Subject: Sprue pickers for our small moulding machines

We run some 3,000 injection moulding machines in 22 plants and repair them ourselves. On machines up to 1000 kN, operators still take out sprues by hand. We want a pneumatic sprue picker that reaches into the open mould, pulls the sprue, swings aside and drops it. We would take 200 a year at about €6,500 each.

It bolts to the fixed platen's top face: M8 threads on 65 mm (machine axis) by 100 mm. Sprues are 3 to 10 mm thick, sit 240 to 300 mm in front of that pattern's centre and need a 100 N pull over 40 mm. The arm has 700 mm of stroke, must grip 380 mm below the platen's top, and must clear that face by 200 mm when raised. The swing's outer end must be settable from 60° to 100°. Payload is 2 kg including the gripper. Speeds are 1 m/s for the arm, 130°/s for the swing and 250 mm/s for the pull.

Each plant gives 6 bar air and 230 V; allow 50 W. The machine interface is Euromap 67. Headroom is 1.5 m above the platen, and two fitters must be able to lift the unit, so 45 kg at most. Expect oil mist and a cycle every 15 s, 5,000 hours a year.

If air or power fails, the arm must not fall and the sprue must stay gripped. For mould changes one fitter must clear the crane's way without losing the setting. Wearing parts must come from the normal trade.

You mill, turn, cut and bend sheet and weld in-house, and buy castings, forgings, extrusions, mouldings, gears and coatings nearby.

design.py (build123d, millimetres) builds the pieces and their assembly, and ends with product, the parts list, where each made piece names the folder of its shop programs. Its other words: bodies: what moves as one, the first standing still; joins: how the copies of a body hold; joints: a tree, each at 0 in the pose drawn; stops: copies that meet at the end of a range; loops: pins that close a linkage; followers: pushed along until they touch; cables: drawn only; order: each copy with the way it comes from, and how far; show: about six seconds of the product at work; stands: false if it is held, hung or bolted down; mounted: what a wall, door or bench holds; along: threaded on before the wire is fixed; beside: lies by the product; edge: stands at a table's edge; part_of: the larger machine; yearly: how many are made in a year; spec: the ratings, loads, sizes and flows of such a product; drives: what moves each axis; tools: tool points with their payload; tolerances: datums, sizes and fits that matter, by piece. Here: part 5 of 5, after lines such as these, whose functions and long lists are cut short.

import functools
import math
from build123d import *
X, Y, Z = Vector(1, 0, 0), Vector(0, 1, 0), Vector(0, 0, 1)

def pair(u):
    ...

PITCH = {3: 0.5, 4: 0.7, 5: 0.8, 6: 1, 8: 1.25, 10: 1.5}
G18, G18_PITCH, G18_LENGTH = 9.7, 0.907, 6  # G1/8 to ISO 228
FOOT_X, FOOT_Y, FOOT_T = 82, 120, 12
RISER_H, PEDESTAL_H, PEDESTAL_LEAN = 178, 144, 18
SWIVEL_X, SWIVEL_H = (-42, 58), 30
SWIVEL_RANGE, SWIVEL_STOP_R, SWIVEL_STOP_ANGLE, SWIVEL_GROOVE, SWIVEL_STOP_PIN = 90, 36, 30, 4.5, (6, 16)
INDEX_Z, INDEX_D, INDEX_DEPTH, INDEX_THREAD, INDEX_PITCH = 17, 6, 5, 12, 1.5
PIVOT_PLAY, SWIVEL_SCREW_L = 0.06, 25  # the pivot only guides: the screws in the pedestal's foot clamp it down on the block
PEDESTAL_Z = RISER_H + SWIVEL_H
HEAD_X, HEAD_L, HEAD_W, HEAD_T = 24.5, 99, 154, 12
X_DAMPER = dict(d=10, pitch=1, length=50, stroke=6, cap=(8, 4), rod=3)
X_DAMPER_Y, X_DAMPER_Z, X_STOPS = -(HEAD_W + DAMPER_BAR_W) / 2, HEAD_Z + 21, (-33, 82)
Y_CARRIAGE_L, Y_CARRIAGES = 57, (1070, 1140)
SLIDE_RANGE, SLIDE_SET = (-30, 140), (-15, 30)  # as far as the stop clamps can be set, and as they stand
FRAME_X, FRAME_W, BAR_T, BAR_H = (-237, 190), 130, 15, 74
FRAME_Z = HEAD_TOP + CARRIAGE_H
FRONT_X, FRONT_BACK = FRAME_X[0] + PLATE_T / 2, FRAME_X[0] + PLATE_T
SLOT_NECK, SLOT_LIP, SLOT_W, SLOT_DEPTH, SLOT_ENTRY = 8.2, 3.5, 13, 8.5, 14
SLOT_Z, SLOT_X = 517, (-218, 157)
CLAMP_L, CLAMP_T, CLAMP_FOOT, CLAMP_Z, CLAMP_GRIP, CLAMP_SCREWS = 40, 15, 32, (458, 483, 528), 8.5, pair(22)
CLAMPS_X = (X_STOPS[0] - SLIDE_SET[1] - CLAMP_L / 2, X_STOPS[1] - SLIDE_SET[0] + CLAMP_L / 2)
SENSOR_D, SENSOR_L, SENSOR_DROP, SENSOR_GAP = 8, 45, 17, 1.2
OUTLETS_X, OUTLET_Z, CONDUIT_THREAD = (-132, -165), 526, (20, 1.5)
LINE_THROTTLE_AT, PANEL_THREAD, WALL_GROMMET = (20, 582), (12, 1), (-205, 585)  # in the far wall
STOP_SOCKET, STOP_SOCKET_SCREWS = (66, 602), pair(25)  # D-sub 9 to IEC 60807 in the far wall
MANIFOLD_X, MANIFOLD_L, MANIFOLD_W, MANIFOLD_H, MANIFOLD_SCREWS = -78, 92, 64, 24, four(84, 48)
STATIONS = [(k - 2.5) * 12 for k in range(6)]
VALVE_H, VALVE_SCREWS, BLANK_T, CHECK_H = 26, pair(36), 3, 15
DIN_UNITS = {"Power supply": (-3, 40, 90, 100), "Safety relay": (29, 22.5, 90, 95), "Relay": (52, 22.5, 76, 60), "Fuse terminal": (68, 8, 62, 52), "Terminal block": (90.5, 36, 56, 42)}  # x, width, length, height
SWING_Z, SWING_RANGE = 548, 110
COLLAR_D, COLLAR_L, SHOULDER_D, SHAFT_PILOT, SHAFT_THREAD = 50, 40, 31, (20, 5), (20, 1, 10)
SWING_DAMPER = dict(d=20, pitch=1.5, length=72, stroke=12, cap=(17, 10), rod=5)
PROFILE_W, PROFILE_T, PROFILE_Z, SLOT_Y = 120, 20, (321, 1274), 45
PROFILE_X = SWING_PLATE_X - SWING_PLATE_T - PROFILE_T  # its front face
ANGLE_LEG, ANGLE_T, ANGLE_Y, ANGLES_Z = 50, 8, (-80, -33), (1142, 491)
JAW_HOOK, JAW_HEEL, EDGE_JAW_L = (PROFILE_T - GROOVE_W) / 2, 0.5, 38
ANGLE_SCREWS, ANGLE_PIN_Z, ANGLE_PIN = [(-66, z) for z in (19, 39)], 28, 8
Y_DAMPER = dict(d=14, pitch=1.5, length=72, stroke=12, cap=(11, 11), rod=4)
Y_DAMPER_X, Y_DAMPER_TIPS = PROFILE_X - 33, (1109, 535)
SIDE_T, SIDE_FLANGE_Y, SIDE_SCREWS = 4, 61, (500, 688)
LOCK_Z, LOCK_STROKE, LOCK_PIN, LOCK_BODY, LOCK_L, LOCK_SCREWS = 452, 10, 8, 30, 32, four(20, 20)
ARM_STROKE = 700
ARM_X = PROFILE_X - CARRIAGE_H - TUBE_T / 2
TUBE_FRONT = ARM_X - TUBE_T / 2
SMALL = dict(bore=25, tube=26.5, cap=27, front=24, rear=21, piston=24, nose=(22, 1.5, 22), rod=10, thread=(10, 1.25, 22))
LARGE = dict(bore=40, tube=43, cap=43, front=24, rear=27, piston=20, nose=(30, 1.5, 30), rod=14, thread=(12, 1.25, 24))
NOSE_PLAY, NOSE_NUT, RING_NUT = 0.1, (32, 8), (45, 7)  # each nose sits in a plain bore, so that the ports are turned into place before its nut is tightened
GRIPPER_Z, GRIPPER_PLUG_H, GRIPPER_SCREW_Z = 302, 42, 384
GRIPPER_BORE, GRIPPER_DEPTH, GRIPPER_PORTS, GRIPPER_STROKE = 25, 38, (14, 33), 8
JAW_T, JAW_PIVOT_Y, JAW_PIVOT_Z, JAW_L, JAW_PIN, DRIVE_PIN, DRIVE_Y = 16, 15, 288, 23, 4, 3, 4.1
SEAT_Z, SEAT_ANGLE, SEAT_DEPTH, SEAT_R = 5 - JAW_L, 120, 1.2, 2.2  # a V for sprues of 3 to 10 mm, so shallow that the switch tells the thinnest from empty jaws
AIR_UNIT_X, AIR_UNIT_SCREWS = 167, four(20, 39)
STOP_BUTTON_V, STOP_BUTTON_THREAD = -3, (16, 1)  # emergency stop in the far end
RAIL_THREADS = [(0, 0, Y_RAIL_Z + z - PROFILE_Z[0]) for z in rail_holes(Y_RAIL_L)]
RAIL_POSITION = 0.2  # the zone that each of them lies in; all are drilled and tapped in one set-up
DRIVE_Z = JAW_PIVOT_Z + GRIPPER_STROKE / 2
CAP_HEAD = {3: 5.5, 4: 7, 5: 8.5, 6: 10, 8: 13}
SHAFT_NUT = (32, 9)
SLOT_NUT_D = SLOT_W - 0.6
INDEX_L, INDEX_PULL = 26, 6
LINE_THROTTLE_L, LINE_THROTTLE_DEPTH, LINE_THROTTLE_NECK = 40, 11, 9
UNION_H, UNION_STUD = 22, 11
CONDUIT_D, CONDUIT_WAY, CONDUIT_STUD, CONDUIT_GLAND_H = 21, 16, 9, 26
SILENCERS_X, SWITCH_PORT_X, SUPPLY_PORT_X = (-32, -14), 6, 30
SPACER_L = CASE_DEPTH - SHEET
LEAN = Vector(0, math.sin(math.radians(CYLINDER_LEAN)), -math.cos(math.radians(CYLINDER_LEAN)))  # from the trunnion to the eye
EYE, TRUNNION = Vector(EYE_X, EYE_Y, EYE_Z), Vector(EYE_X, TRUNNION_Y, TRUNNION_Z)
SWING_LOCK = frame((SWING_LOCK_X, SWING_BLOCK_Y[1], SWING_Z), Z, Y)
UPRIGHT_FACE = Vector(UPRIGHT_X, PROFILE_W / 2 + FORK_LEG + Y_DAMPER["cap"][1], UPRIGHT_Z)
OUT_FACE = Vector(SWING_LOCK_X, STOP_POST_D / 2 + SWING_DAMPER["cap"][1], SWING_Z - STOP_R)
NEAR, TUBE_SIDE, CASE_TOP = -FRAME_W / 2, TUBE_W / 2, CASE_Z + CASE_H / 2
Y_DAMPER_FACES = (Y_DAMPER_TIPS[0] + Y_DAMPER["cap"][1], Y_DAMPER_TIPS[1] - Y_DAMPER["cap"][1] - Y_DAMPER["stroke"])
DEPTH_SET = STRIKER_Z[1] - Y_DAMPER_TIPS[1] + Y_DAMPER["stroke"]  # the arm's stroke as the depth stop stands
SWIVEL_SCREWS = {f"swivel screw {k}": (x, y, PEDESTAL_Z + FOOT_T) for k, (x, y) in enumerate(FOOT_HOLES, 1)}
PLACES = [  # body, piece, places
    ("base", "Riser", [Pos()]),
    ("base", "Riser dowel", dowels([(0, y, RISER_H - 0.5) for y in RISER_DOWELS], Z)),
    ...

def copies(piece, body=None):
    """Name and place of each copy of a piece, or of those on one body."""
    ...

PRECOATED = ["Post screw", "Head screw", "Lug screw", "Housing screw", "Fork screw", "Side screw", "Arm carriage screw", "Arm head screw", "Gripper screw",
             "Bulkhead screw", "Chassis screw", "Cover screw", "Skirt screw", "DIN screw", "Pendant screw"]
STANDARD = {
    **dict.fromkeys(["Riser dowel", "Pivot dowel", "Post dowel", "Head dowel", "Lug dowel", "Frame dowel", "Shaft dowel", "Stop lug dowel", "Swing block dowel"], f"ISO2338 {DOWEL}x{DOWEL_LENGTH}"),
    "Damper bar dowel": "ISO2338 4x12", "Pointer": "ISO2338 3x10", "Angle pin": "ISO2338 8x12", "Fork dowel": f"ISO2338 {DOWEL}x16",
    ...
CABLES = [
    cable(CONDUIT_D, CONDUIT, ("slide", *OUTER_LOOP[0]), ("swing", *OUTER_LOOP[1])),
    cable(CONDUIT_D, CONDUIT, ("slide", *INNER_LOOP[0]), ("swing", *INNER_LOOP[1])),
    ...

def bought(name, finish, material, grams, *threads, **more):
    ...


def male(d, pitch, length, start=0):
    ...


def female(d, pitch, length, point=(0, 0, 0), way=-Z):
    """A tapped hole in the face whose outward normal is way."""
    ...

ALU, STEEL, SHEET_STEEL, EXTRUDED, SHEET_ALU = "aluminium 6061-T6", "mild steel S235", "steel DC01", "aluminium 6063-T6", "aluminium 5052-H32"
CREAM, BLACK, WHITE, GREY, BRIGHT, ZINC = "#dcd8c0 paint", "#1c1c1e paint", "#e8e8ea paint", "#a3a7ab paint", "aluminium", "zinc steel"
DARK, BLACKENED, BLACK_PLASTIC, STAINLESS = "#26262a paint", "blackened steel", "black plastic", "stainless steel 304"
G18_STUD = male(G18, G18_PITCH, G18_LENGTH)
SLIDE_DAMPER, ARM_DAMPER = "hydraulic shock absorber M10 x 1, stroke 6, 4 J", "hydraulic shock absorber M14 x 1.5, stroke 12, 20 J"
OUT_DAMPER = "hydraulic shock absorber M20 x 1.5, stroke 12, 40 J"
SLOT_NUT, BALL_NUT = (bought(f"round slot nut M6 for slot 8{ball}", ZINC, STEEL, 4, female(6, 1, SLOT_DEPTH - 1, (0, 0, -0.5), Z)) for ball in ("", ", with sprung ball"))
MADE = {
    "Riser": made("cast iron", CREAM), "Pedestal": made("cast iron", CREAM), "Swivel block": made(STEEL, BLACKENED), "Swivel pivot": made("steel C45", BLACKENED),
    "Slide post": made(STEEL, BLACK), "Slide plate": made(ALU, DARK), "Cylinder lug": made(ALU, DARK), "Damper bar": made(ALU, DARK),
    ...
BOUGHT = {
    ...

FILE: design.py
    "Slide damper": bought(SLIDE_DAMPER, BLACKENED, STEEL, 20, male(X_DAMPER["d"], X_DAMPER["pitch"], X_DAMPER["length"])), "Slide plunger": bought(SLIDE_DAMPER, BLACK_PLASTIC, STEEL, 3),
    **dict.fromkeys(["Arm damper", "Upright damper"], bought(ARM_DAMPER, "steel", STEEL, 62, male(Y_DAMPER["d"], Y_DAMPER["pitch"], Y_DAMPER["length"]))),
    **dict.fromkeys(["Arm plunger", "Upright plunger"], bought(ARM_DAMPER, BLACK_PLASTIC, STEEL, 6)),
    "Swing damper": bought(OUT_DAMPER, "steel", STEEL, 135, male(SWING_DAMPER["d"], SWING_DAMPER["pitch"], SWING_DAMPER["length"])), "Swing plunger": bought(OUT_DAMPER, BLACK_PLASTIC, STEEL, 12),
    "Nose nut": bought("cylinder nose nut M22 x 1.5", ZINC, STEEL, 30, female(*SMALL["nose"][:2], NOSE_NUT[1])),
    "Ring nut": bought("slotted nut KM 6, M30 x 1.5", BLACKENED, STEEL, 43, female(*LARGE["nose"][:2], RING_NUT[1])),
    "Bearing shim": bought("shim ring DIN 988, 37 x 47, picked from 0.3 to 0.8", "steel", "spring steel", 2.5),
    "Bearing outer ring": {"bought": "BEARING 6005"}, "Bearing inner ring": {"bought": "BEARING 6005"},
    "Shaft nut": bought("slotted nut KMK 4 with locking insert, M20 x 1", BLACKENED, STEEL, 30, female(*SHAFT_THREAD[:2], SHAFT_NUT[1])),
    "Trunnion bush": bought("wrapped flanged bush 10 x 12 x 9, PTFE lined", "bronze", "phosphor bronze", 3),
    "Slot nut": SLOT_NUT, "Profile nut": BALL_NUT, "Side nut": BALL_NUT,
    "Throttle": bought("one-way flow control banjo G1/8 for hose 6", "#303034 plastic", "brass C360", 22, G18_STUD),
    "Port elbow": bought("push-in elbow G1/8 for hose 6", "#303034 plastic", "brass C360", 14, G18_STUD),
    "Line throttle": bought("in-line one-way flow control for hose 6, panel mounted", "#303034 plastic", "PA6", 18, male(*PANEL_THREAD, LINE_THROTTLE_NECK, LINE_THROTTLE_NECK)),
    "Mini elbow": bought("push-in elbow M5 for hose 4", ZINC, "brass C360", 5, male(5, 0.8, 4)),
    "Hose union": bought("bulkhead push-in union M8 x 1 for hose 4", ZINC, "brass C360", 11, male(8, 1, UNION_STUD)),
    "Quick exhaust": bought("in-line quick exhaust valve with throttle for hose 6", "#9a9a96 plastic", "PA6", 35),
    "Conduit gland": bought("conduit gland M20 for corrugated conduit 21", BLACK_PLASTIC, "PA6", 9, male(*CONDUIT_THREAD, CONDUIT_STUD)),
    "Euromap gland": bought("cable gland M20", "grey plastic", "PA6", 12, male(20, 1.5, 8)),
    **{f"Gland nut M{d}": bought(f"gland locknut M{d} x 1.5", "grey plastic", "PA6", 2, female(d, 1.5, 4)) for d in (12, 16, 20)},
    "Air grommet": bought("cable grommet 14 x 9", "black rubber", "rubber", 1), "Case grommet": bought("cable bush 24 x 19", "black rubber", "rubber", 3),
    "Hose grommet": bought("cable grommet 14 x 9 for 2 mm sheet", "black rubber", "rubber", 1), "Wall grommet": bought("cable grommet 14 x 9 for 1 mm sheet", "black rubber", "rubber", 1),
    "Post cap": bought("ribbed plug for box section 120 x 100 x 6", BLACK_PLASTIC, "LDPE", 42), "Cable cap": bought("ribbed plug for box section 120 x 100 x 6, with cable way", BLACK_PLASTIC, "LDPE", 40),
    "Manifold": bought("valve manifold, six stations, push-in ports", BRIGHT, ALU, 310, *[female(3, 0.5, 6, (x, y, MANIFOLD_H), Z) for x in STATIONS for y in VALVE_SCREWS],
                       *[female(G18, G18_PITCH, 8, (x, -MANIFOLD_W / 2, MANIFOLD_H / 2), -Y) for x in (*SILENCERS_X, SWITCH_PORT_X)]),
    "Valve": bought("5/3 solenoid valve 24 V 1 W, centre exhausted, both pilots on one plug", "#8d9296 plastic", ALU, 65), "Spring valve": bought("5/2 solenoid valve 24 V 1 W, spring return", "#8d9296 plastic", ALU, 55),
    "Check plate": bought("sandwich plate with two pilot-operated check valves and hand release", BRIGHT, ALU, 30),
    "Supply plate": bought("manifold plate that joins the supply to the station's first port", BLACK_PLASTIC, "PA6", 3),
    "Silencer": bought("sintered silencer G1/8", "bronze", "sintered bronze", 9, G18_STUD), "Pressure switch": bought("pressure switch G1/8, 5.5 bar, 24 V", BLACK_PLASTIC, "PA6", 25, G18_STUD),
    "Lock valve": bought("3/2 solenoid valve 24 V 1 W, push-in ports for hose 4", "#2b2f7a plastic", "acetal (POM)", 90),
    "Air unit": bought("air service unit, push-in ports for hose 8: filter regulator with gauge, and soft-start dump valve 24 V 1.5 W", "#303034 plastic", ALU, 230, *[female(3, 0.5, 8, (x, 0, z), -Y) for x, z in AIR_UNIT_SCREWS]),
    "Proximity switch": bought("inductive proximity switch M8 x 1, range 2 on all metals, 24 V, PNP", "steel", "brass C360", 14, male(SENSOR_D, 1, SENSOR_L)),
    "Reed switch": bought("cylinder reed switch 24 V with band clip", "#55524a plastic", "PA6", 12), "Sprue switch": bought("magnetic field switch 24 V, PNP, hysteresis 0.2, with slotted lug", BLACK_PLASTIC, "PA6", 4),
    "Sensor plug": bought("in-line sensor plug, 3 poles", "#d4a514 plastic", "PA6", 8),
    "Earth lug": bought("crimp ring terminal M4", ZINC, "copper", 1),
    "DIN rail": bought("top-hat rail 35 x 7.5, 134 long", ZINC, SHEET_STEEL, 45),
    "Power supply": bought("DIN rail power supply 230 V to 24 V, 60 W", "#b9bcc0 plastic", "PC V0", 300),
    "Safety relay": bought("safety relay 24 V 2 W for three two-channel circuits", "#e0c020 plastic", "PC V0", 190),
    "Relay": bought("Euromap interface module 24 V, three force-guided relays, one with two diode inputs", "#d9822b plastic", "PC V0", 120),
    "Fuse terminal": bought("fuse terminal with fuse 230 V T1 A", BLACK_PLASTIC, "PA6 V0", 18),
    "Terminal block": bought("terminal block, ten four-level terminals", "grey plastic", "PA6 V0", 85),
    "Panel spacer": bought("hexagon spacer M3, female ends, 59.5 long", ZINC, ALU, 4, female(3, 0.5, 11), female(3, 0.5, 11, (0, 0, SPACER_L), Z)),
    "Service socket": bought("D-sub socket, 9 poles, upright", ZINC, SHEET_STEEL, 7), "Field socket": bought("D-sub socket, 37 poles, upright", ZINC, SHEET_STEEL, 18),
    "Lamp bar": bought("light guide array 2 x 16", "#4f7d5c plastic", "PC", 3), "Status lens": bought("panel light guide 4", "#d8d8d0 plastic", "PC", 0.2),
    "Keypad": bought("operator terminal 24 V 1 W: display and membrane keys", "#b8bcc4 plastic", "PC", 150),
    "Stop button": bought("emergency stop button 16 mm, latching, four break contacts 24 V", "#c0281e plastic", "PA6", 23, male(*STOP_BUTTON_THREAD, 10)),
    "Button nut": bought("locknut M16 x 1 for the stop button", BLACK_PLASTIC, "PA6", 1, female(*STOP_BUTTON_THREAD, 4)),
    "Stop socket": bought("D-sub socket, 9 poles, with solder cups and M3 nuts", ZINC, SHEET_STEEL, 8, *[female(3, 0.5, 6, (x, 0, 0), Z) for x in STOP_SOCKET_SCREWS]),
    "Jack screw": bought("D-sub jack screw M3 x 6", ZINC, STEEL, 1, male(3, 0.5, 6)),
    "Mains plug": bought("mains plug CEE 7/7", "#b5b2a6 plastic", "PVC", 45),
    "Euromap plug": bought("Euromap 67 plug, 50 poles", "#8f9498 paint", "aluminium A380", 260),
    "Pendant plug": bought("D-sub plug, 9 poles, with hood", "#77786f plastic", "ABS", 22),
}


def joined(how, pieces, *others):
    """Joins each copy of a piece to the others, which are taken in turn."""
    return [[name, others[k * len(others) // len(names)], how] for names in [list(copies(pieces))] for k, name in enumerate(names)]


def put(names, way, travel=60):
    names = [names] if isinstance(names, str) else list(names)
    return {"put": [n if n[0] == "@" or n[-1].isdigit() and "-" in n else n + "-1" for n in names], "from": list(way), "travel": travel}


def moved(names, *path):
    return {"put": put(names, Z)["put"], "path": [list(move) for move in path]}


def driven(piece, body=None, travel=45, sign=1, only=None):
    """Steps that bring a piece's copies in along their own axes."""
    ways = {}
    for name, place in copies(piece, body).items():
        if only is None or int(name.rpartition("-")[2]) in only:
            ways.setdefault(tuple(round(sign * v, 6) + 0 for v in Plane(place).z_dir), []).append(name)
    return [put(names, way, travel) for way, names in ways.items()]


def group(name, *steps):
    return {"group": name, "steps": flat(steps)}


def flat(steps):
    return [step for item in steps for step in (item if isinstance(item, list) else [item])]


def slid(piece, way, end):
    """Slot nuts that are threaded in from the profile's end, the farthest first."""
    return [put(name, way, abs(end - place.position.Z) + 20) for name, place in sorted(copies(piece).items(), key=lambda row: row[1].position.dot(way))]


def earthed(*which):
    return flat([driven("Earth stud", sign=-1, only=which), *[driven(piece, only=which, travel=20) for piece in ("Earth lug", "Earth washer", "Earth nut")]])


def damper_group(k, body):
    return group(f"{body} damper", put(f"Damper angle-{k}", Z), driven("Angle pin", body), put([f"Arm damper-{k}", f"Arm plunger-{k}"], Z, 110), put(f"Arm damper nut-{k}", Z, 70))


ORDER = flat([
    group("column", put("Pedestal", Z), driven("Pivot dowel", sign=-1), driven("Swivel stop pin"), put("Swivel block", -Z), put("Swivel pivot", -Z), driven("Pivot screw"),
          put(["Index bolt", "Index pin"], X)),
    put("Riser", Z), driven("Riser dowel"), put("@column", Z), driven("Riser screw"), driven("Swivel screw"),
    driven("Post dowel"), put("Slide post", Z), driven("Post screw", travel=130), driven("Head dowel"),

    # The shaft stands on its collar while each bearing is pressed on by its inner ring; then the front plate pushes the outer rings into the housing.
    group("spindle", put("Swing shaft", Z), put("Front plate", X, 120), put(["Bearing outer ring-1", "Bearing inner ring-1"], X, 110), put("Inner spacer", X, 110), put("Outer spacer", X, 110),
          put(["Bearing outer ring-2", "Bearing inner ring-2"], X), driven("Shaft nut")),
    group("head", put("Slide plate", Z), driven("Lug dowel"), put("Cylinder lug", Z), driven("Lug screw"), driven("Damper bar dowel", sign=-1), put("Damper bar", -Y), driven("Damper bar screw"),
          put(["Slide damper-1", "Slide plunger-1"], -X), put(["Slide damper-2", "Slide plunger-2"], X), driven("Slide damper nut"),
          put(["Slide cylinder", "Slide rod"], X, 260), driven("Nose nut", "pedestal", 220), driven("Port elbow"), driven("Throttle", "pedestal"), put("Rod nut-1", -X), put("Coupling-1", -X)),
    *[group(f"clamp {k}", put(f"Stop clamp-{k}", Z), put(f"Pointer-{k}", Z), put(f"Sensor tab-{k}", -Z), driven("Tab screw", only=(2 * k - 1, 2 * k)),
            put(f"Proximity switch-{k}", X), driven("Switch nut", only=(2 * k - 1, 2 * k))) for k in (1, 2)],
    group("frame", put("Bearing housing", Z), put("Bearing shim", -X, 110), put("@spindle", -X, 120), driven("Housing screw", travel=70), driven("Eye pin"), driven("Eye washer"), driven("Eye nut"),
          driven("Frame dowel", sign=-1, only=(1,)), driven("Frame dowel", only=(3,)), put("Near bar", -Y), driven("Frame screw", only=(1, 2)), driven("Frame dowel", only=(2,)), put("Rear plate", Y, 130),
          driven("Frame screw", only=(3,)), driven("Sunk frame screw", only=(1,)), driven("Frame dowel", only=(4,)), put("Far bar", Y), driven("Frame screw", only=(4, 5, 6)), driven("Sunk frame screw", only=(2,)),
          put(copies("Slide rail"), -Z), driven("Rail screw", "slide"), put(["Slide carriage-1", "Slide carriage-2"], X, 230), put(["Slide carriage-3", "Slide carriage-4"], X, 170),
          moved("@head", X * 25, -Z * 120), driven("Slide carriage screw"), put("Rod nut-2", -X), put("Scale", -Y), driven("Conduit gland", "slide"),
          [moved(name, X * (SLOT_X[1] - place.position.X), -Y * 30) for name, place in copies("Slot nut").items()], put("@clamp 1", -Y), put("@clamp 2", -Y), driven("Clamp screw")),
    put("@frame", Z), driven("Head screw", travel=120),

    group("flange", put("Sealing flange", Z), {"put": ["Rod seal-1"], "from": list(Z), "travel": 20}, {"put": ["Flange seal-1"], "from": list(Z), "travel": 20}),
    group("piston", put("Gripper piston", Z), put("Piston magnet", Z), put("Piston seal", Z, 20)),
    *[group(f"jaw {k}", put(f"Jaw-{k}", Z), driven("Drive pin", only=(k,))) for k in (1, 2)],
    group("gripper", put("Gripper body", Z), put("@piston", -Z), put("@flange", -Z), put("Jaw fork", -Z), driven("Jaw fork screw"), put(copies("Jaw shell"), -Z), put("@jaw 1", Y), put("@jaw 2", -Y),
          driven("Jaw pivot"), driven("Mini elbow", "arm"), driven("Sprue switch"), driven("Sprue switch screw")),
    group("arm cylinder", put(["Arm cylinder", "Arm rod"], Z), put("Arm head", Z, 100), driven("Nose nut", "arm", 70)),
    group("hose bracket", put("Hose bracket", Z), driven("Hose grommet"), driven("Hose union"), driven("Union nut")),
    group("conduit plate", put("Conduit plate", Z), driven("Conduit gland", "arm"), driven("Gland nut M20", "arm")),
    group("tube", put("Arm tube", Z), put("Nut plate-1", Z, 160), driven("Nut plate screw", only=(1,)), put("Nut plate-2", -Z, 150), driven("Nut plate screw", only=(2,)),
          put(copies("Arm carriage"), X), driven("Arm carriage screw"), put("Barrel saddle", -Z, 270), driven("Saddle screw"), put("@arm cylinder", Z, 830),
          driven("Arm head screw"), put("@conduit plate", Y), driven("Conduit plate screw"), driven("Throttle", "arm"), put("Striker", -Y), driven("Striker screw"), put("Lock catch", Y), driven("Catch screw"),
          put("@hose bracket", -X), driven("Hose bracket screw"), put("Quick exhaust", -X), driven("Quick exhaust screw"), put("@gripper", -Z), driven("Gripper screw"), put("Rod nut-3", Z), put("Coupling-2", Z), put("Sensor plug", -X)),
    group("trunnion", put("Trunnion block", Z), put(["Swing cylinder", "Swing rod"], -LEAN, 110), driven("Ring nut", travel=70), driven("Rod eye nut", sign=-1, travel=30), driven("Rod eye"),
          put("Reed switch-1", -LEAN, 200), put("Reed switch-2", -LEAN), driven("Throttle", "swing cylinder")),
    group("fork", put("Trunnion fork", Z), driven("Trunnion bush", only=(2,), travel=30)),
    *[group(f"lock {k}", put([f"Lock cylinder-{k}", f"Lock pin-{k}"], Z), driven("Lock tip", sign=-1, only=(k,))) for k in (1, 2)],
    group("swing plate", put("Swing plate", Z), driven("Shaft dowel"), driven("Trunnion bush", only=(1,)), driven("Stop post"), put("@trunnion", X), put("@fork", X), driven("Fork dowel"), driven("Fork screw")),
    driven("Swing block dowel"), put("Swing block", -X), driven("Swing block screw"), put("@swing plate", -X), driven("Shaft screw"), put("Eye clip", Y),
    put(["Swing damper", "Swing plunger"], Y, 80), driven("Swing damper nut"), put("@lock 2", Y), driven("Lock screw", "slide"), driven("Mini elbow", "slide", 15),
    driven("Stop lug dowel"), put("Stop lug", Y), driven("Stop lug screw"), put(["Upright damper", "Upright plunger"], Y), driven("Upright damper nut", travel=60),
    damper_group(1, "swing"), damper_group(2, "depth stop"),
    group("arm", put("Arm profile", Z), slid("Profile nut", -Z, PROFILE_Z[0]), slid("Side nut", -Z, PROFILE_Z[0]),
          put("Arm rail", -X), driven("Rail screw", "swing"), put("Rod bracket", -X), driven("Bracket screw"), driven("Bracket bolt"), driven("Bracket nut"), put("@tube", -Z, 1000),
          driven("Rod nut", only=(4,)), put("Side bracket", Y), driven("Side screw"), put("@swing damper", -X), put("@depth stop damper", -X), put(copies("Edge jaw"), -Y), driven("Angle screw"), driven("End cap"), driven("Cap screw"),
          driven("Switch nut", only=(5,), travel=8), driven("Proximity switch", "swing", sign=-1), driven("Switch nut", only=(6,)), put("Lock guide", -X), put("@lock 1", Y), driven("Lock screw", "swing"), driven("Mini elbow", "swing"),
          put("Lock valve", Y), driven("Lock valve screw"), put("Conduit block", -X), driven("Block screw"), driven("Conduit gland", "swing")),
    put("@arm", -X), driven("Profile screw", travel=90), put("Bulkhead", X), driven("Bulkhead screw"),

    group("chassis", put("Chassis", Z), driven("Clinch nut"), earthed(1, 2), driven("Cable gland"), driven("Gland nut M16", "slide"), driven("Euromap gland"),
          driven("Gland nut M20", "slide"), driven("Earth gland"), driven("Gland nut M12", "slide"), driven("Air grommet"), put("Manifold", Z), driven("Manifold screw"), driven("Silencer"), driven("Pressure switch"),
          driven("Check plate"), driven("Valve"), driven("Spring valve"), driven("Valve screw"), driven("Stack screw", travel=60), driven("Supply plate"), driven("Blanking screw"), put("DIN rail", Z), driven("DIN screw"), [put(name, Z, 110) for name in DIN_UNITS]),
    put("@chassis", Z, 160), driven("Chassis screw"),
    group("far wall", put("Far wall", Y), driven("Wall nut"), earthed(3), driven("Line throttle", sign=-1), driven("Line throttle nut"), driven("Stop socket", sign=-1), driven("Jack screw"), driven("Wall grommet")), put("@far wall", Y),
    group("cover", put("Cover", Z), earthed(4)), moved("@cover", X * 5, Z * 200), driven("Cover screw"), driven("Skirt screw"),

    group("air inlet", put("Air plate", Z), put("Air unit", Y), driven("Air unit screw")),
    group("bow", put("Bow", Z), driven("Bow nut", sign=-1, only=(1, 2))),
    group("case", put("Control case", Z), driven("Case stud", sign=-1), put("@bow", Z), driven("Bow nut", only=(3, 4), travel=20), driven("Case foot", sign=-1), driven("Panel spacer", travel=70)),
    group("board", put("Control board", Z), driven("Service socket"), driven("Field socket")),
    group("panel", put("Control panel", Z), driven("Board standoff", sign=-1), driven("Lamp bar", sign=-1), driven("Status lens"), put("@board", Y), driven("Board screw")),
    put("@air inlet", -Z, 30), put("@case", -Y, 90), driven("Case screw", travel=80), driven("Case grommet", travel=80), put("@panel", -Y), driven("Panel screw"),
    driven("Post cap", travel=20), driven("Cable cap", travel=20),

    group("pendant front", put("Pendant front", Z), driven("Pendant gland"), driven("Gland nut M12", "base")),
    group("pendant back", put("Pendant back", Z), driven("Stop button"), driven("Button nut")),
    put("Pendant case", Z), put("Keypad", Z), put("@pendant front", -Y), put("@pendant back", Y), driven("Pendant screw"), put(copies("Pendant plug"), Z), put("Mains plug", Z), put("Euromap plug", Z),
])


def joint(name, kind, on, moves, at, axis, limits=None, **more):
    return {"name": name, "type": kind, "on": on, "moves": moves, "at": list(at), "axis": list(axis), **({"range": list(limits)} if limits else {}), **more}


DEPTH_DOWN = ANGLES_Z[1] + ANGLE_PIN_Z - EDGE_JAW_L / 2 - PROFILE_Z[0]

TIP = (ARM_X, 0, JAW_PIVOT_Z + SEAT_Z)
SCREW_OUT = 360 * (SWIVEL_SCREW_L - FOOT_T) / PITCH[8]
CLAMP_ENDS = (CLAMPS_X[0] - CLAMP_L / 2 - FRONT_X - CAP_HEAD[6] / 2, SLOT_X[1] + (SLOT_ENTRY - SLOT_NUT_D) / 2 - CLAMPS_X[1] - CLAMP_SCREWS[1])  # on the frame's screw, and in the slot's entry

product = {
    "name": "Pneumatic swing-arm sprue picker",
    "yearly": 200,
    "pieces": {**{name: {"folder": name.lower().replace(" ", "_"), **piece} for name, piece in MADE.items()}, **BOUGHT,
               **{name: {"bought": size + " with thread lock patch DIN 267-28" * (name in PRECOATED)} for name, size in STANDARD.items()}},
    "bodies": {body: [name for piece in dict.fromkeys(row[1] for row in PLACES if row[0] == body) for name in copies(piece, body)] for body in dict.fromkeys(row[0] for row in PLACES)},
    "joins": [  # the dowels in blind H7 holes are only tapped in
        *joined("press", "Riser dowel", "Riser-1"), *joined("press", "Pivot dowel", "Pedestal-1"), *joined("press", "Swivel stop pin", "Pedestal-1"), *joined("press", "Post dowel", "Pedestal-1"),
        *joined("press", "Head dowel", "Slide post-1"), *joined("press", "Lug dowel", "Slide plate-1"), *joined("press", "Damper bar dowel", "Slide plate-1"),
        *joined("press", "Frame dowel", "Front plate-1", "Near bar-1", "Front plate-1", "Rear plate-1"), *joined("press", "Shaft dowel", "Swing plate-1"),
        *joined("press", "Pointer", "Stop clamp-1", "Stop clamp-2"), *joined("press", "Angle pin", "Damper angle-1", "Damper angle-2"),
        *joined("press", "Fork dowel", "Trunnion fork-1"), *joined("press", "Stop lug dowel", "Front plate-1"), *joined("press", "Swing block dowel", "Front plate-1"),
        *joined("press", "Trunnion bush", "Swing plate-1", "Trunnion fork-1"), *joined("press", "Jaw pivot", "Jaw fork-1"), *joined("press", "Drive pin", "Jaw-1", "Jaw-2"),
        *joined("press", "Bearing outer ring", "Bearing housing-1"), *joined("press", "Bearing inner ring", "Swing shaft-1"),  # light push fits; the front plate and the shaft nut clamp the rings
        *joined("press", "Clinch nut", "Chassis-1"), *joined("press", "Wall nut", "Far wall-1"), *joined("press", "Earth stud", "Chassis-1", "Chassis-1", "Far wall-1", "Cover-1"), *joined("press", "Case stud", "Control case-1"), *joined("press", "Board standoff", "Control panel-1"),
        *joined("press", "Post cap", "Slide post-1"), *joined("press", "Cable cap", "Slide post-1"), *joined("glue", "Lamp bar", "Control panel-1"), *joined("glue", "Status lens", "Control panel-1"),
        *joined("solder", "Service socket", "Control board-1"), *joined("solder", "Field socket", "Control board-1"),
        *joined("glue", "Scale", "Near bar-1"), *joined("glue", "Case foot", "Control case-1"), *joined("glue", "Keypad", "Pendant case-1"), *joined("glue", "Piston magnet", "Gripper piston-1"),
        *joined("clamp", "Reed switch", "Swing cylinder-1"), *joined("snap", "Eye clip", "Eye pin-1"), *[[f"{name}-1", "DIN rail-1", "snap"] for name in DIN_UNITS],
    ],
    "joints": [
        joint("index", "slide", "base", "index pin", (SWIVEL_X[1], 0, RISER_H + INDEX_Z), X, (0, INDEX_PULL)),
        *[joint(name, "screw", "base", name, at, Z, (0, SCREW_OUT), pitch=PITCH[8], comes_out=True, holds_by=[f"Swivel screw-{k}", "Pedestal-1"]) for k, (name, at) in enumerate(SWIVEL_SCREWS.items(), 1)],
        joint("swivel", "hinge", "base", "pedestal", (0, 0, PEDESTAL_Z), Z, pair(2 * SWIVEL_RANGE), after={"index": INDEX_PULL, **dict.fromkeys(SWIVEL_SCREWS, SCREW_OUT)}, holds_by=["Index pin-1", "Swivel pivot-1"]),
        joint("slide", "slide", "pedestal", "slide", (HEAD_X, 0, FRAME_Z), X, SLIDE_RANGE, after={"front clamp": SLIDE_RANGE[1] - SLIDE_SET[1], "rear clamp": SLIDE_SET[0] - SLIDE_RANGE[0]}),
        joint("front clamp", "slide", "slide", "front clamp", (CLAMPS_X[0], NEAR, SLOT_Z), -X, (-SLIDE_SET[1], CLAMP_ENDS[0]), holds_by=["Slot nut-1", "Near bar-1"]),
        joint("rear clamp", "slide", "slide", "rear clamp", (CLAMPS_X[1], NEAR, SLOT_Z), X, (SLIDE_SET[0], CLAMP_ENDS[1]), holds_by=["Slot nut-3", "Near bar-1"]),
        joint("front damper", "slide", "pedestal", "front plunger", (X_STOPS[0], X_DAMPER_Y, X_DAMPER_Z), X, (0, X_DAMPER["stroke"])),
        joint("rear damper", "slide", "pedestal", "rear plunger", (X_STOPS[1], X_DAMPER_Y, X_DAMPER_Z), -X, (0, X_DAMPER["stroke"])),
        joint("swing lock", "slide", "slide", "swing pin", SWING_LOCK.position, Y, (0, LOCK_STROKE)),
        joint("swing", "hinge", "slide", "swing", (FRAME_X[0], 0, SWING_Z), X, (0, SWING_RANGE), after={"swing lock": LOCK_STROKE}),
        joint("upright damper", "slide", "slide", "upright plunger", UPRIGHT_FACE, -Y, (0, Y_DAMPER["stroke"])),
        joint("swing damper", "slide", "slide", "swing plunger", OUT_FACE, Y, (0, SWING_DAMPER["stroke"])),
        joint("trunnion", "hinge", "swing", "swing cylinder", TRUNNION, X),
        joint("swing stroke", "slide", "swing cylinder", "swing rod", TRUNNION, LEAN),
        joint("lock", "slide", "swing", "lock pin", (ARM_X, SIDE_FLANGE_Y, LOCK_Z), Y, (0, LOCK_STROKE)),
        joint("depth", "slide", "swing", "depth stop", (PROFILE_X, -SLOT_Y, ANGLES_Z[1] + ANGLE_PIN_Z), -Z, (-DEPTH_SET, DEPTH_DOWN), holds_by=["Edge jaw-2", "Arm profile-1"]),
        joint("arm", "slide", "swing", "arm", (PROFILE_X, 0, Y_CARRIAGES[0]), -Z, (0, ARM_STROKE), after={"lock": LOCK_STROKE, "depth": ARM_STROKE - DEPTH_SET}),
        joint("top damper", "slide", "swing", "top plunger", (Y_DAMPER_X, -SLOT_Y, Y_DAMPER_FACES[0]), -Z, (0, Y_DAMPER["stroke"])),
        joint("bottom damper", "slide", "depth stop", "bottom plunger", (Y_DAMPER_X, -SLOT_Y, Y_DAMPER_FACES[1]), -Z, (0, Y_DAMPER["stroke"])),
        joint("grip", "slide", "arm", "gripper piston", (ARM_X, 0, GRIPPER_Z), -Z, (0, GRIPPER_STROKE)),
        joint("far jaw", "hinge", "arm", "far jaw", (ARM_X, JAW_PIVOT_Y, JAW_PIVOT_Z), X),
        joint("near jaw", "hinge", "arm", "near jaw", (ARM_X, -JAW_PIVOT_Y, JAW_PIVOT_Z), -X),
    ],
    "loops": [{"between": ["swing rod", "slide"], "at": list(EYE), "axis": list(X)},
              *[{"between": ["gripper piston", jaw], "type": "slot", "at": [ARM_X, y, DRIVE_Z], "axis": list(X), "along": list(Y)} for jaw, y in zip(("near jaw", "far jaw"), pair(2 * DRIVE_Y))]],
    "followers": [{"joint": "front damper", "between": ["Slide plunger-1", "Stop clamp-1"], "toward": -1}, {"joint": "rear damper", "between": ["Slide plunger-2", "Stop clamp-2"], "toward": -1},
                  {"joint": "top damper", "between": ["Arm plunger-1", "Striker-1"], "toward": 1}, {"joint": "bottom damper", "between": ["Arm plunger-2", "Striker-1"], "toward": -1},
                  {"joint": "upright damper", "between": ["Upright plunger-1", "Trunnion fork-1"], "toward": 1}, {"joint": "swing damper", "between": ["Swing plunger-1", "Stop post-1"], "toward": -1}],
    "stops": [{"joint": name, "at": at, "between": [a, b]} for name, at, a, b in (
        ("index", 0, "Index pin-1", "Index bolt-1"), ("index", INDEX_PULL, "Index pin-1", "Index bolt-1"),
        *[(name, 0, f"Swivel screw-{k}", "Pedestal-1") for k, name in enumerate(SWIVEL_SCREWS, 1)],
        ("swivel", -SWIVEL_RANGE, "Swivel stop pin-1", "Swivel block-1"), ("swivel", SWIVEL_RANGE, "Swivel stop pin-1", "Swivel block-1"),
        ("slide", SLIDE_RANGE[0], "Stop clamp-2", "Slide plunger-2"), ("slide", SLIDE_RANGE[1], "Stop clamp-1", "Slide plunger-1"),
        ("front clamp", -SLIDE_SET[1], "Stop clamp-1", "Slide plunger-1"), ("front clamp", CLAMP_ENDS[0], "Stop clamp-1", "Frame screw-1"),
        ("rear clamp", SLIDE_SET[0], "Stop clamp-2", "Slide plunger-2"), ("rear clamp", CLAMP_ENDS[1], "Slot nut-4", "Near bar-1"),
        ("swing", 0, "Trunnion fork-1", "Upright plunger-1"), ("swing", SWING_RANGE, "Stop post-1", "Swing plunger-1"),
        ("swing lock", 0, "Lock pin-2", "Lock cylinder-2"), ("swing lock", LOCK_STROKE, "Lock pin-2", "Lock cylinder-2"),
        ("lock", 0, "Lock pin-1", "Lock cylinder-1"), ("lock", LOCK_STROKE, "Lock pin-1", "Lock cylinder-1"),
        ("depth", -DEPTH_SET, "Arm plunger-2", "Striker-1"), ("depth", DEPTH_DOWN, "Edge jaw-2", "End cap-1"),
        ("arm", 0, "Striker-1", "Arm plunger-1"), ("arm", ARM_STROKE, "Striker-1", "Arm plunger-2"),
        ("grip", 0, "Jaw-1", "Jaw-2"), ("grip", GRIPPER_STROKE, "Gripper piston-1", "Sealing flange-1"))],
    "drives": [  # at 6 bar: rated is the rod side on the shortest lever, peak the full bore on the longest
        {"joint": "slide", "by": ["Slide cylinder-1", "Slide rod-1"], "rated": 247, "peak": 295, "speed": 250},
        {"joint": "swing", "by": ["Swing cylinder-1", "Swing rod-1"], "rated": 34, "peak": 72, "speed": 130, "brake": True},  # check valves hold swing and arm anywhere, and the locks at home
        {"joint": "arm", "by": ["Arm rod-1", "Arm cylinder-1"], "rated": 247, "peak": 295, "speed": 1000, "brake": True},
        *[{"joint": name, "by": [f"Lock cylinder-{k}", f"Lock pin-{k}"], "rated": 75, "peak": 90, "speed": 200}  # air draws the pin in; only its spring, of 15 N, pushes it out
          for k, name in enumerate(("lock", "swing lock"), 1)],
        {"joint": "grip", "by": ["Gripper body-1", "Gripper piston-1"], "rated": 247, "peak": 295, "speed": 60},
    ],
    "tools": [{"on": "Jaw fork-1", "at": list(TIP), "payload_kg": 2}],
    "tolerances": {"Arm profile": {"general": "ISO 2768-mK", "features": [{"at": list(at), "d": 4, "position": RAIL_POSITION} for at in RAIL_THREADS]}},
    "cables": CABLES,
    "order": ORDER,
    "show": [
        {"move": {"lock": LOCK_STROKE, "swing lock": LOCK_STROKE, "grip": GRIPPER_STROKE, "slide": SLIDE_SET[0]}, "seconds": 0.3}, {"move": {"arm": DEPTH_SET}, "seconds": 0.6}, {"move": {"slide": SLIDE_SET[1]}, "seconds": 0.3},
        {"move": {"grip": 0}, "seconds": 0.2}, {"move": {"slide": SLIDE_SET[0]}, "seconds": 0.3}, {"move": {"arm": 0}, "seconds": 0.6}, {"move": {"swing": SWING_RANGE}, "seconds": 1},
        {"move": {"arm": DEPTH_SET}, "seconds": 0.7}, {"move": {"grip": GRIPPER_STROKE}, "seconds": 0.3}, {"move": {"arm": 0}, "seconds": 0.7}, {"move": {"swing": 0, "slide": 0, "grip": 0}, "seconds": 1},
        {"move": {"lock": 0, "swing lock": 0}, "seconds": 0.2},
    ],
    "stands": False, "mounted": ["Riser-1"], "part_of": "injection moulding machine", "edge": [-1, 0, FOOT_X / 2 + 20],
    "beside": ["Pendant case-1"],
    "spec": {"grams": 34000, "volts": 230, "watts": 50,
             "flows": [{"of": "air", "bar": 6, "in": [TUBE_FRONT + 6, 0, GRIPPER_Z + z], "out": [ARM_X + GRIPPER_BORE / 2 - 2, 0, GRIPPER_Z + z], "bore": 1.5}
                       for z in GRIPPER_PORTS]},
}
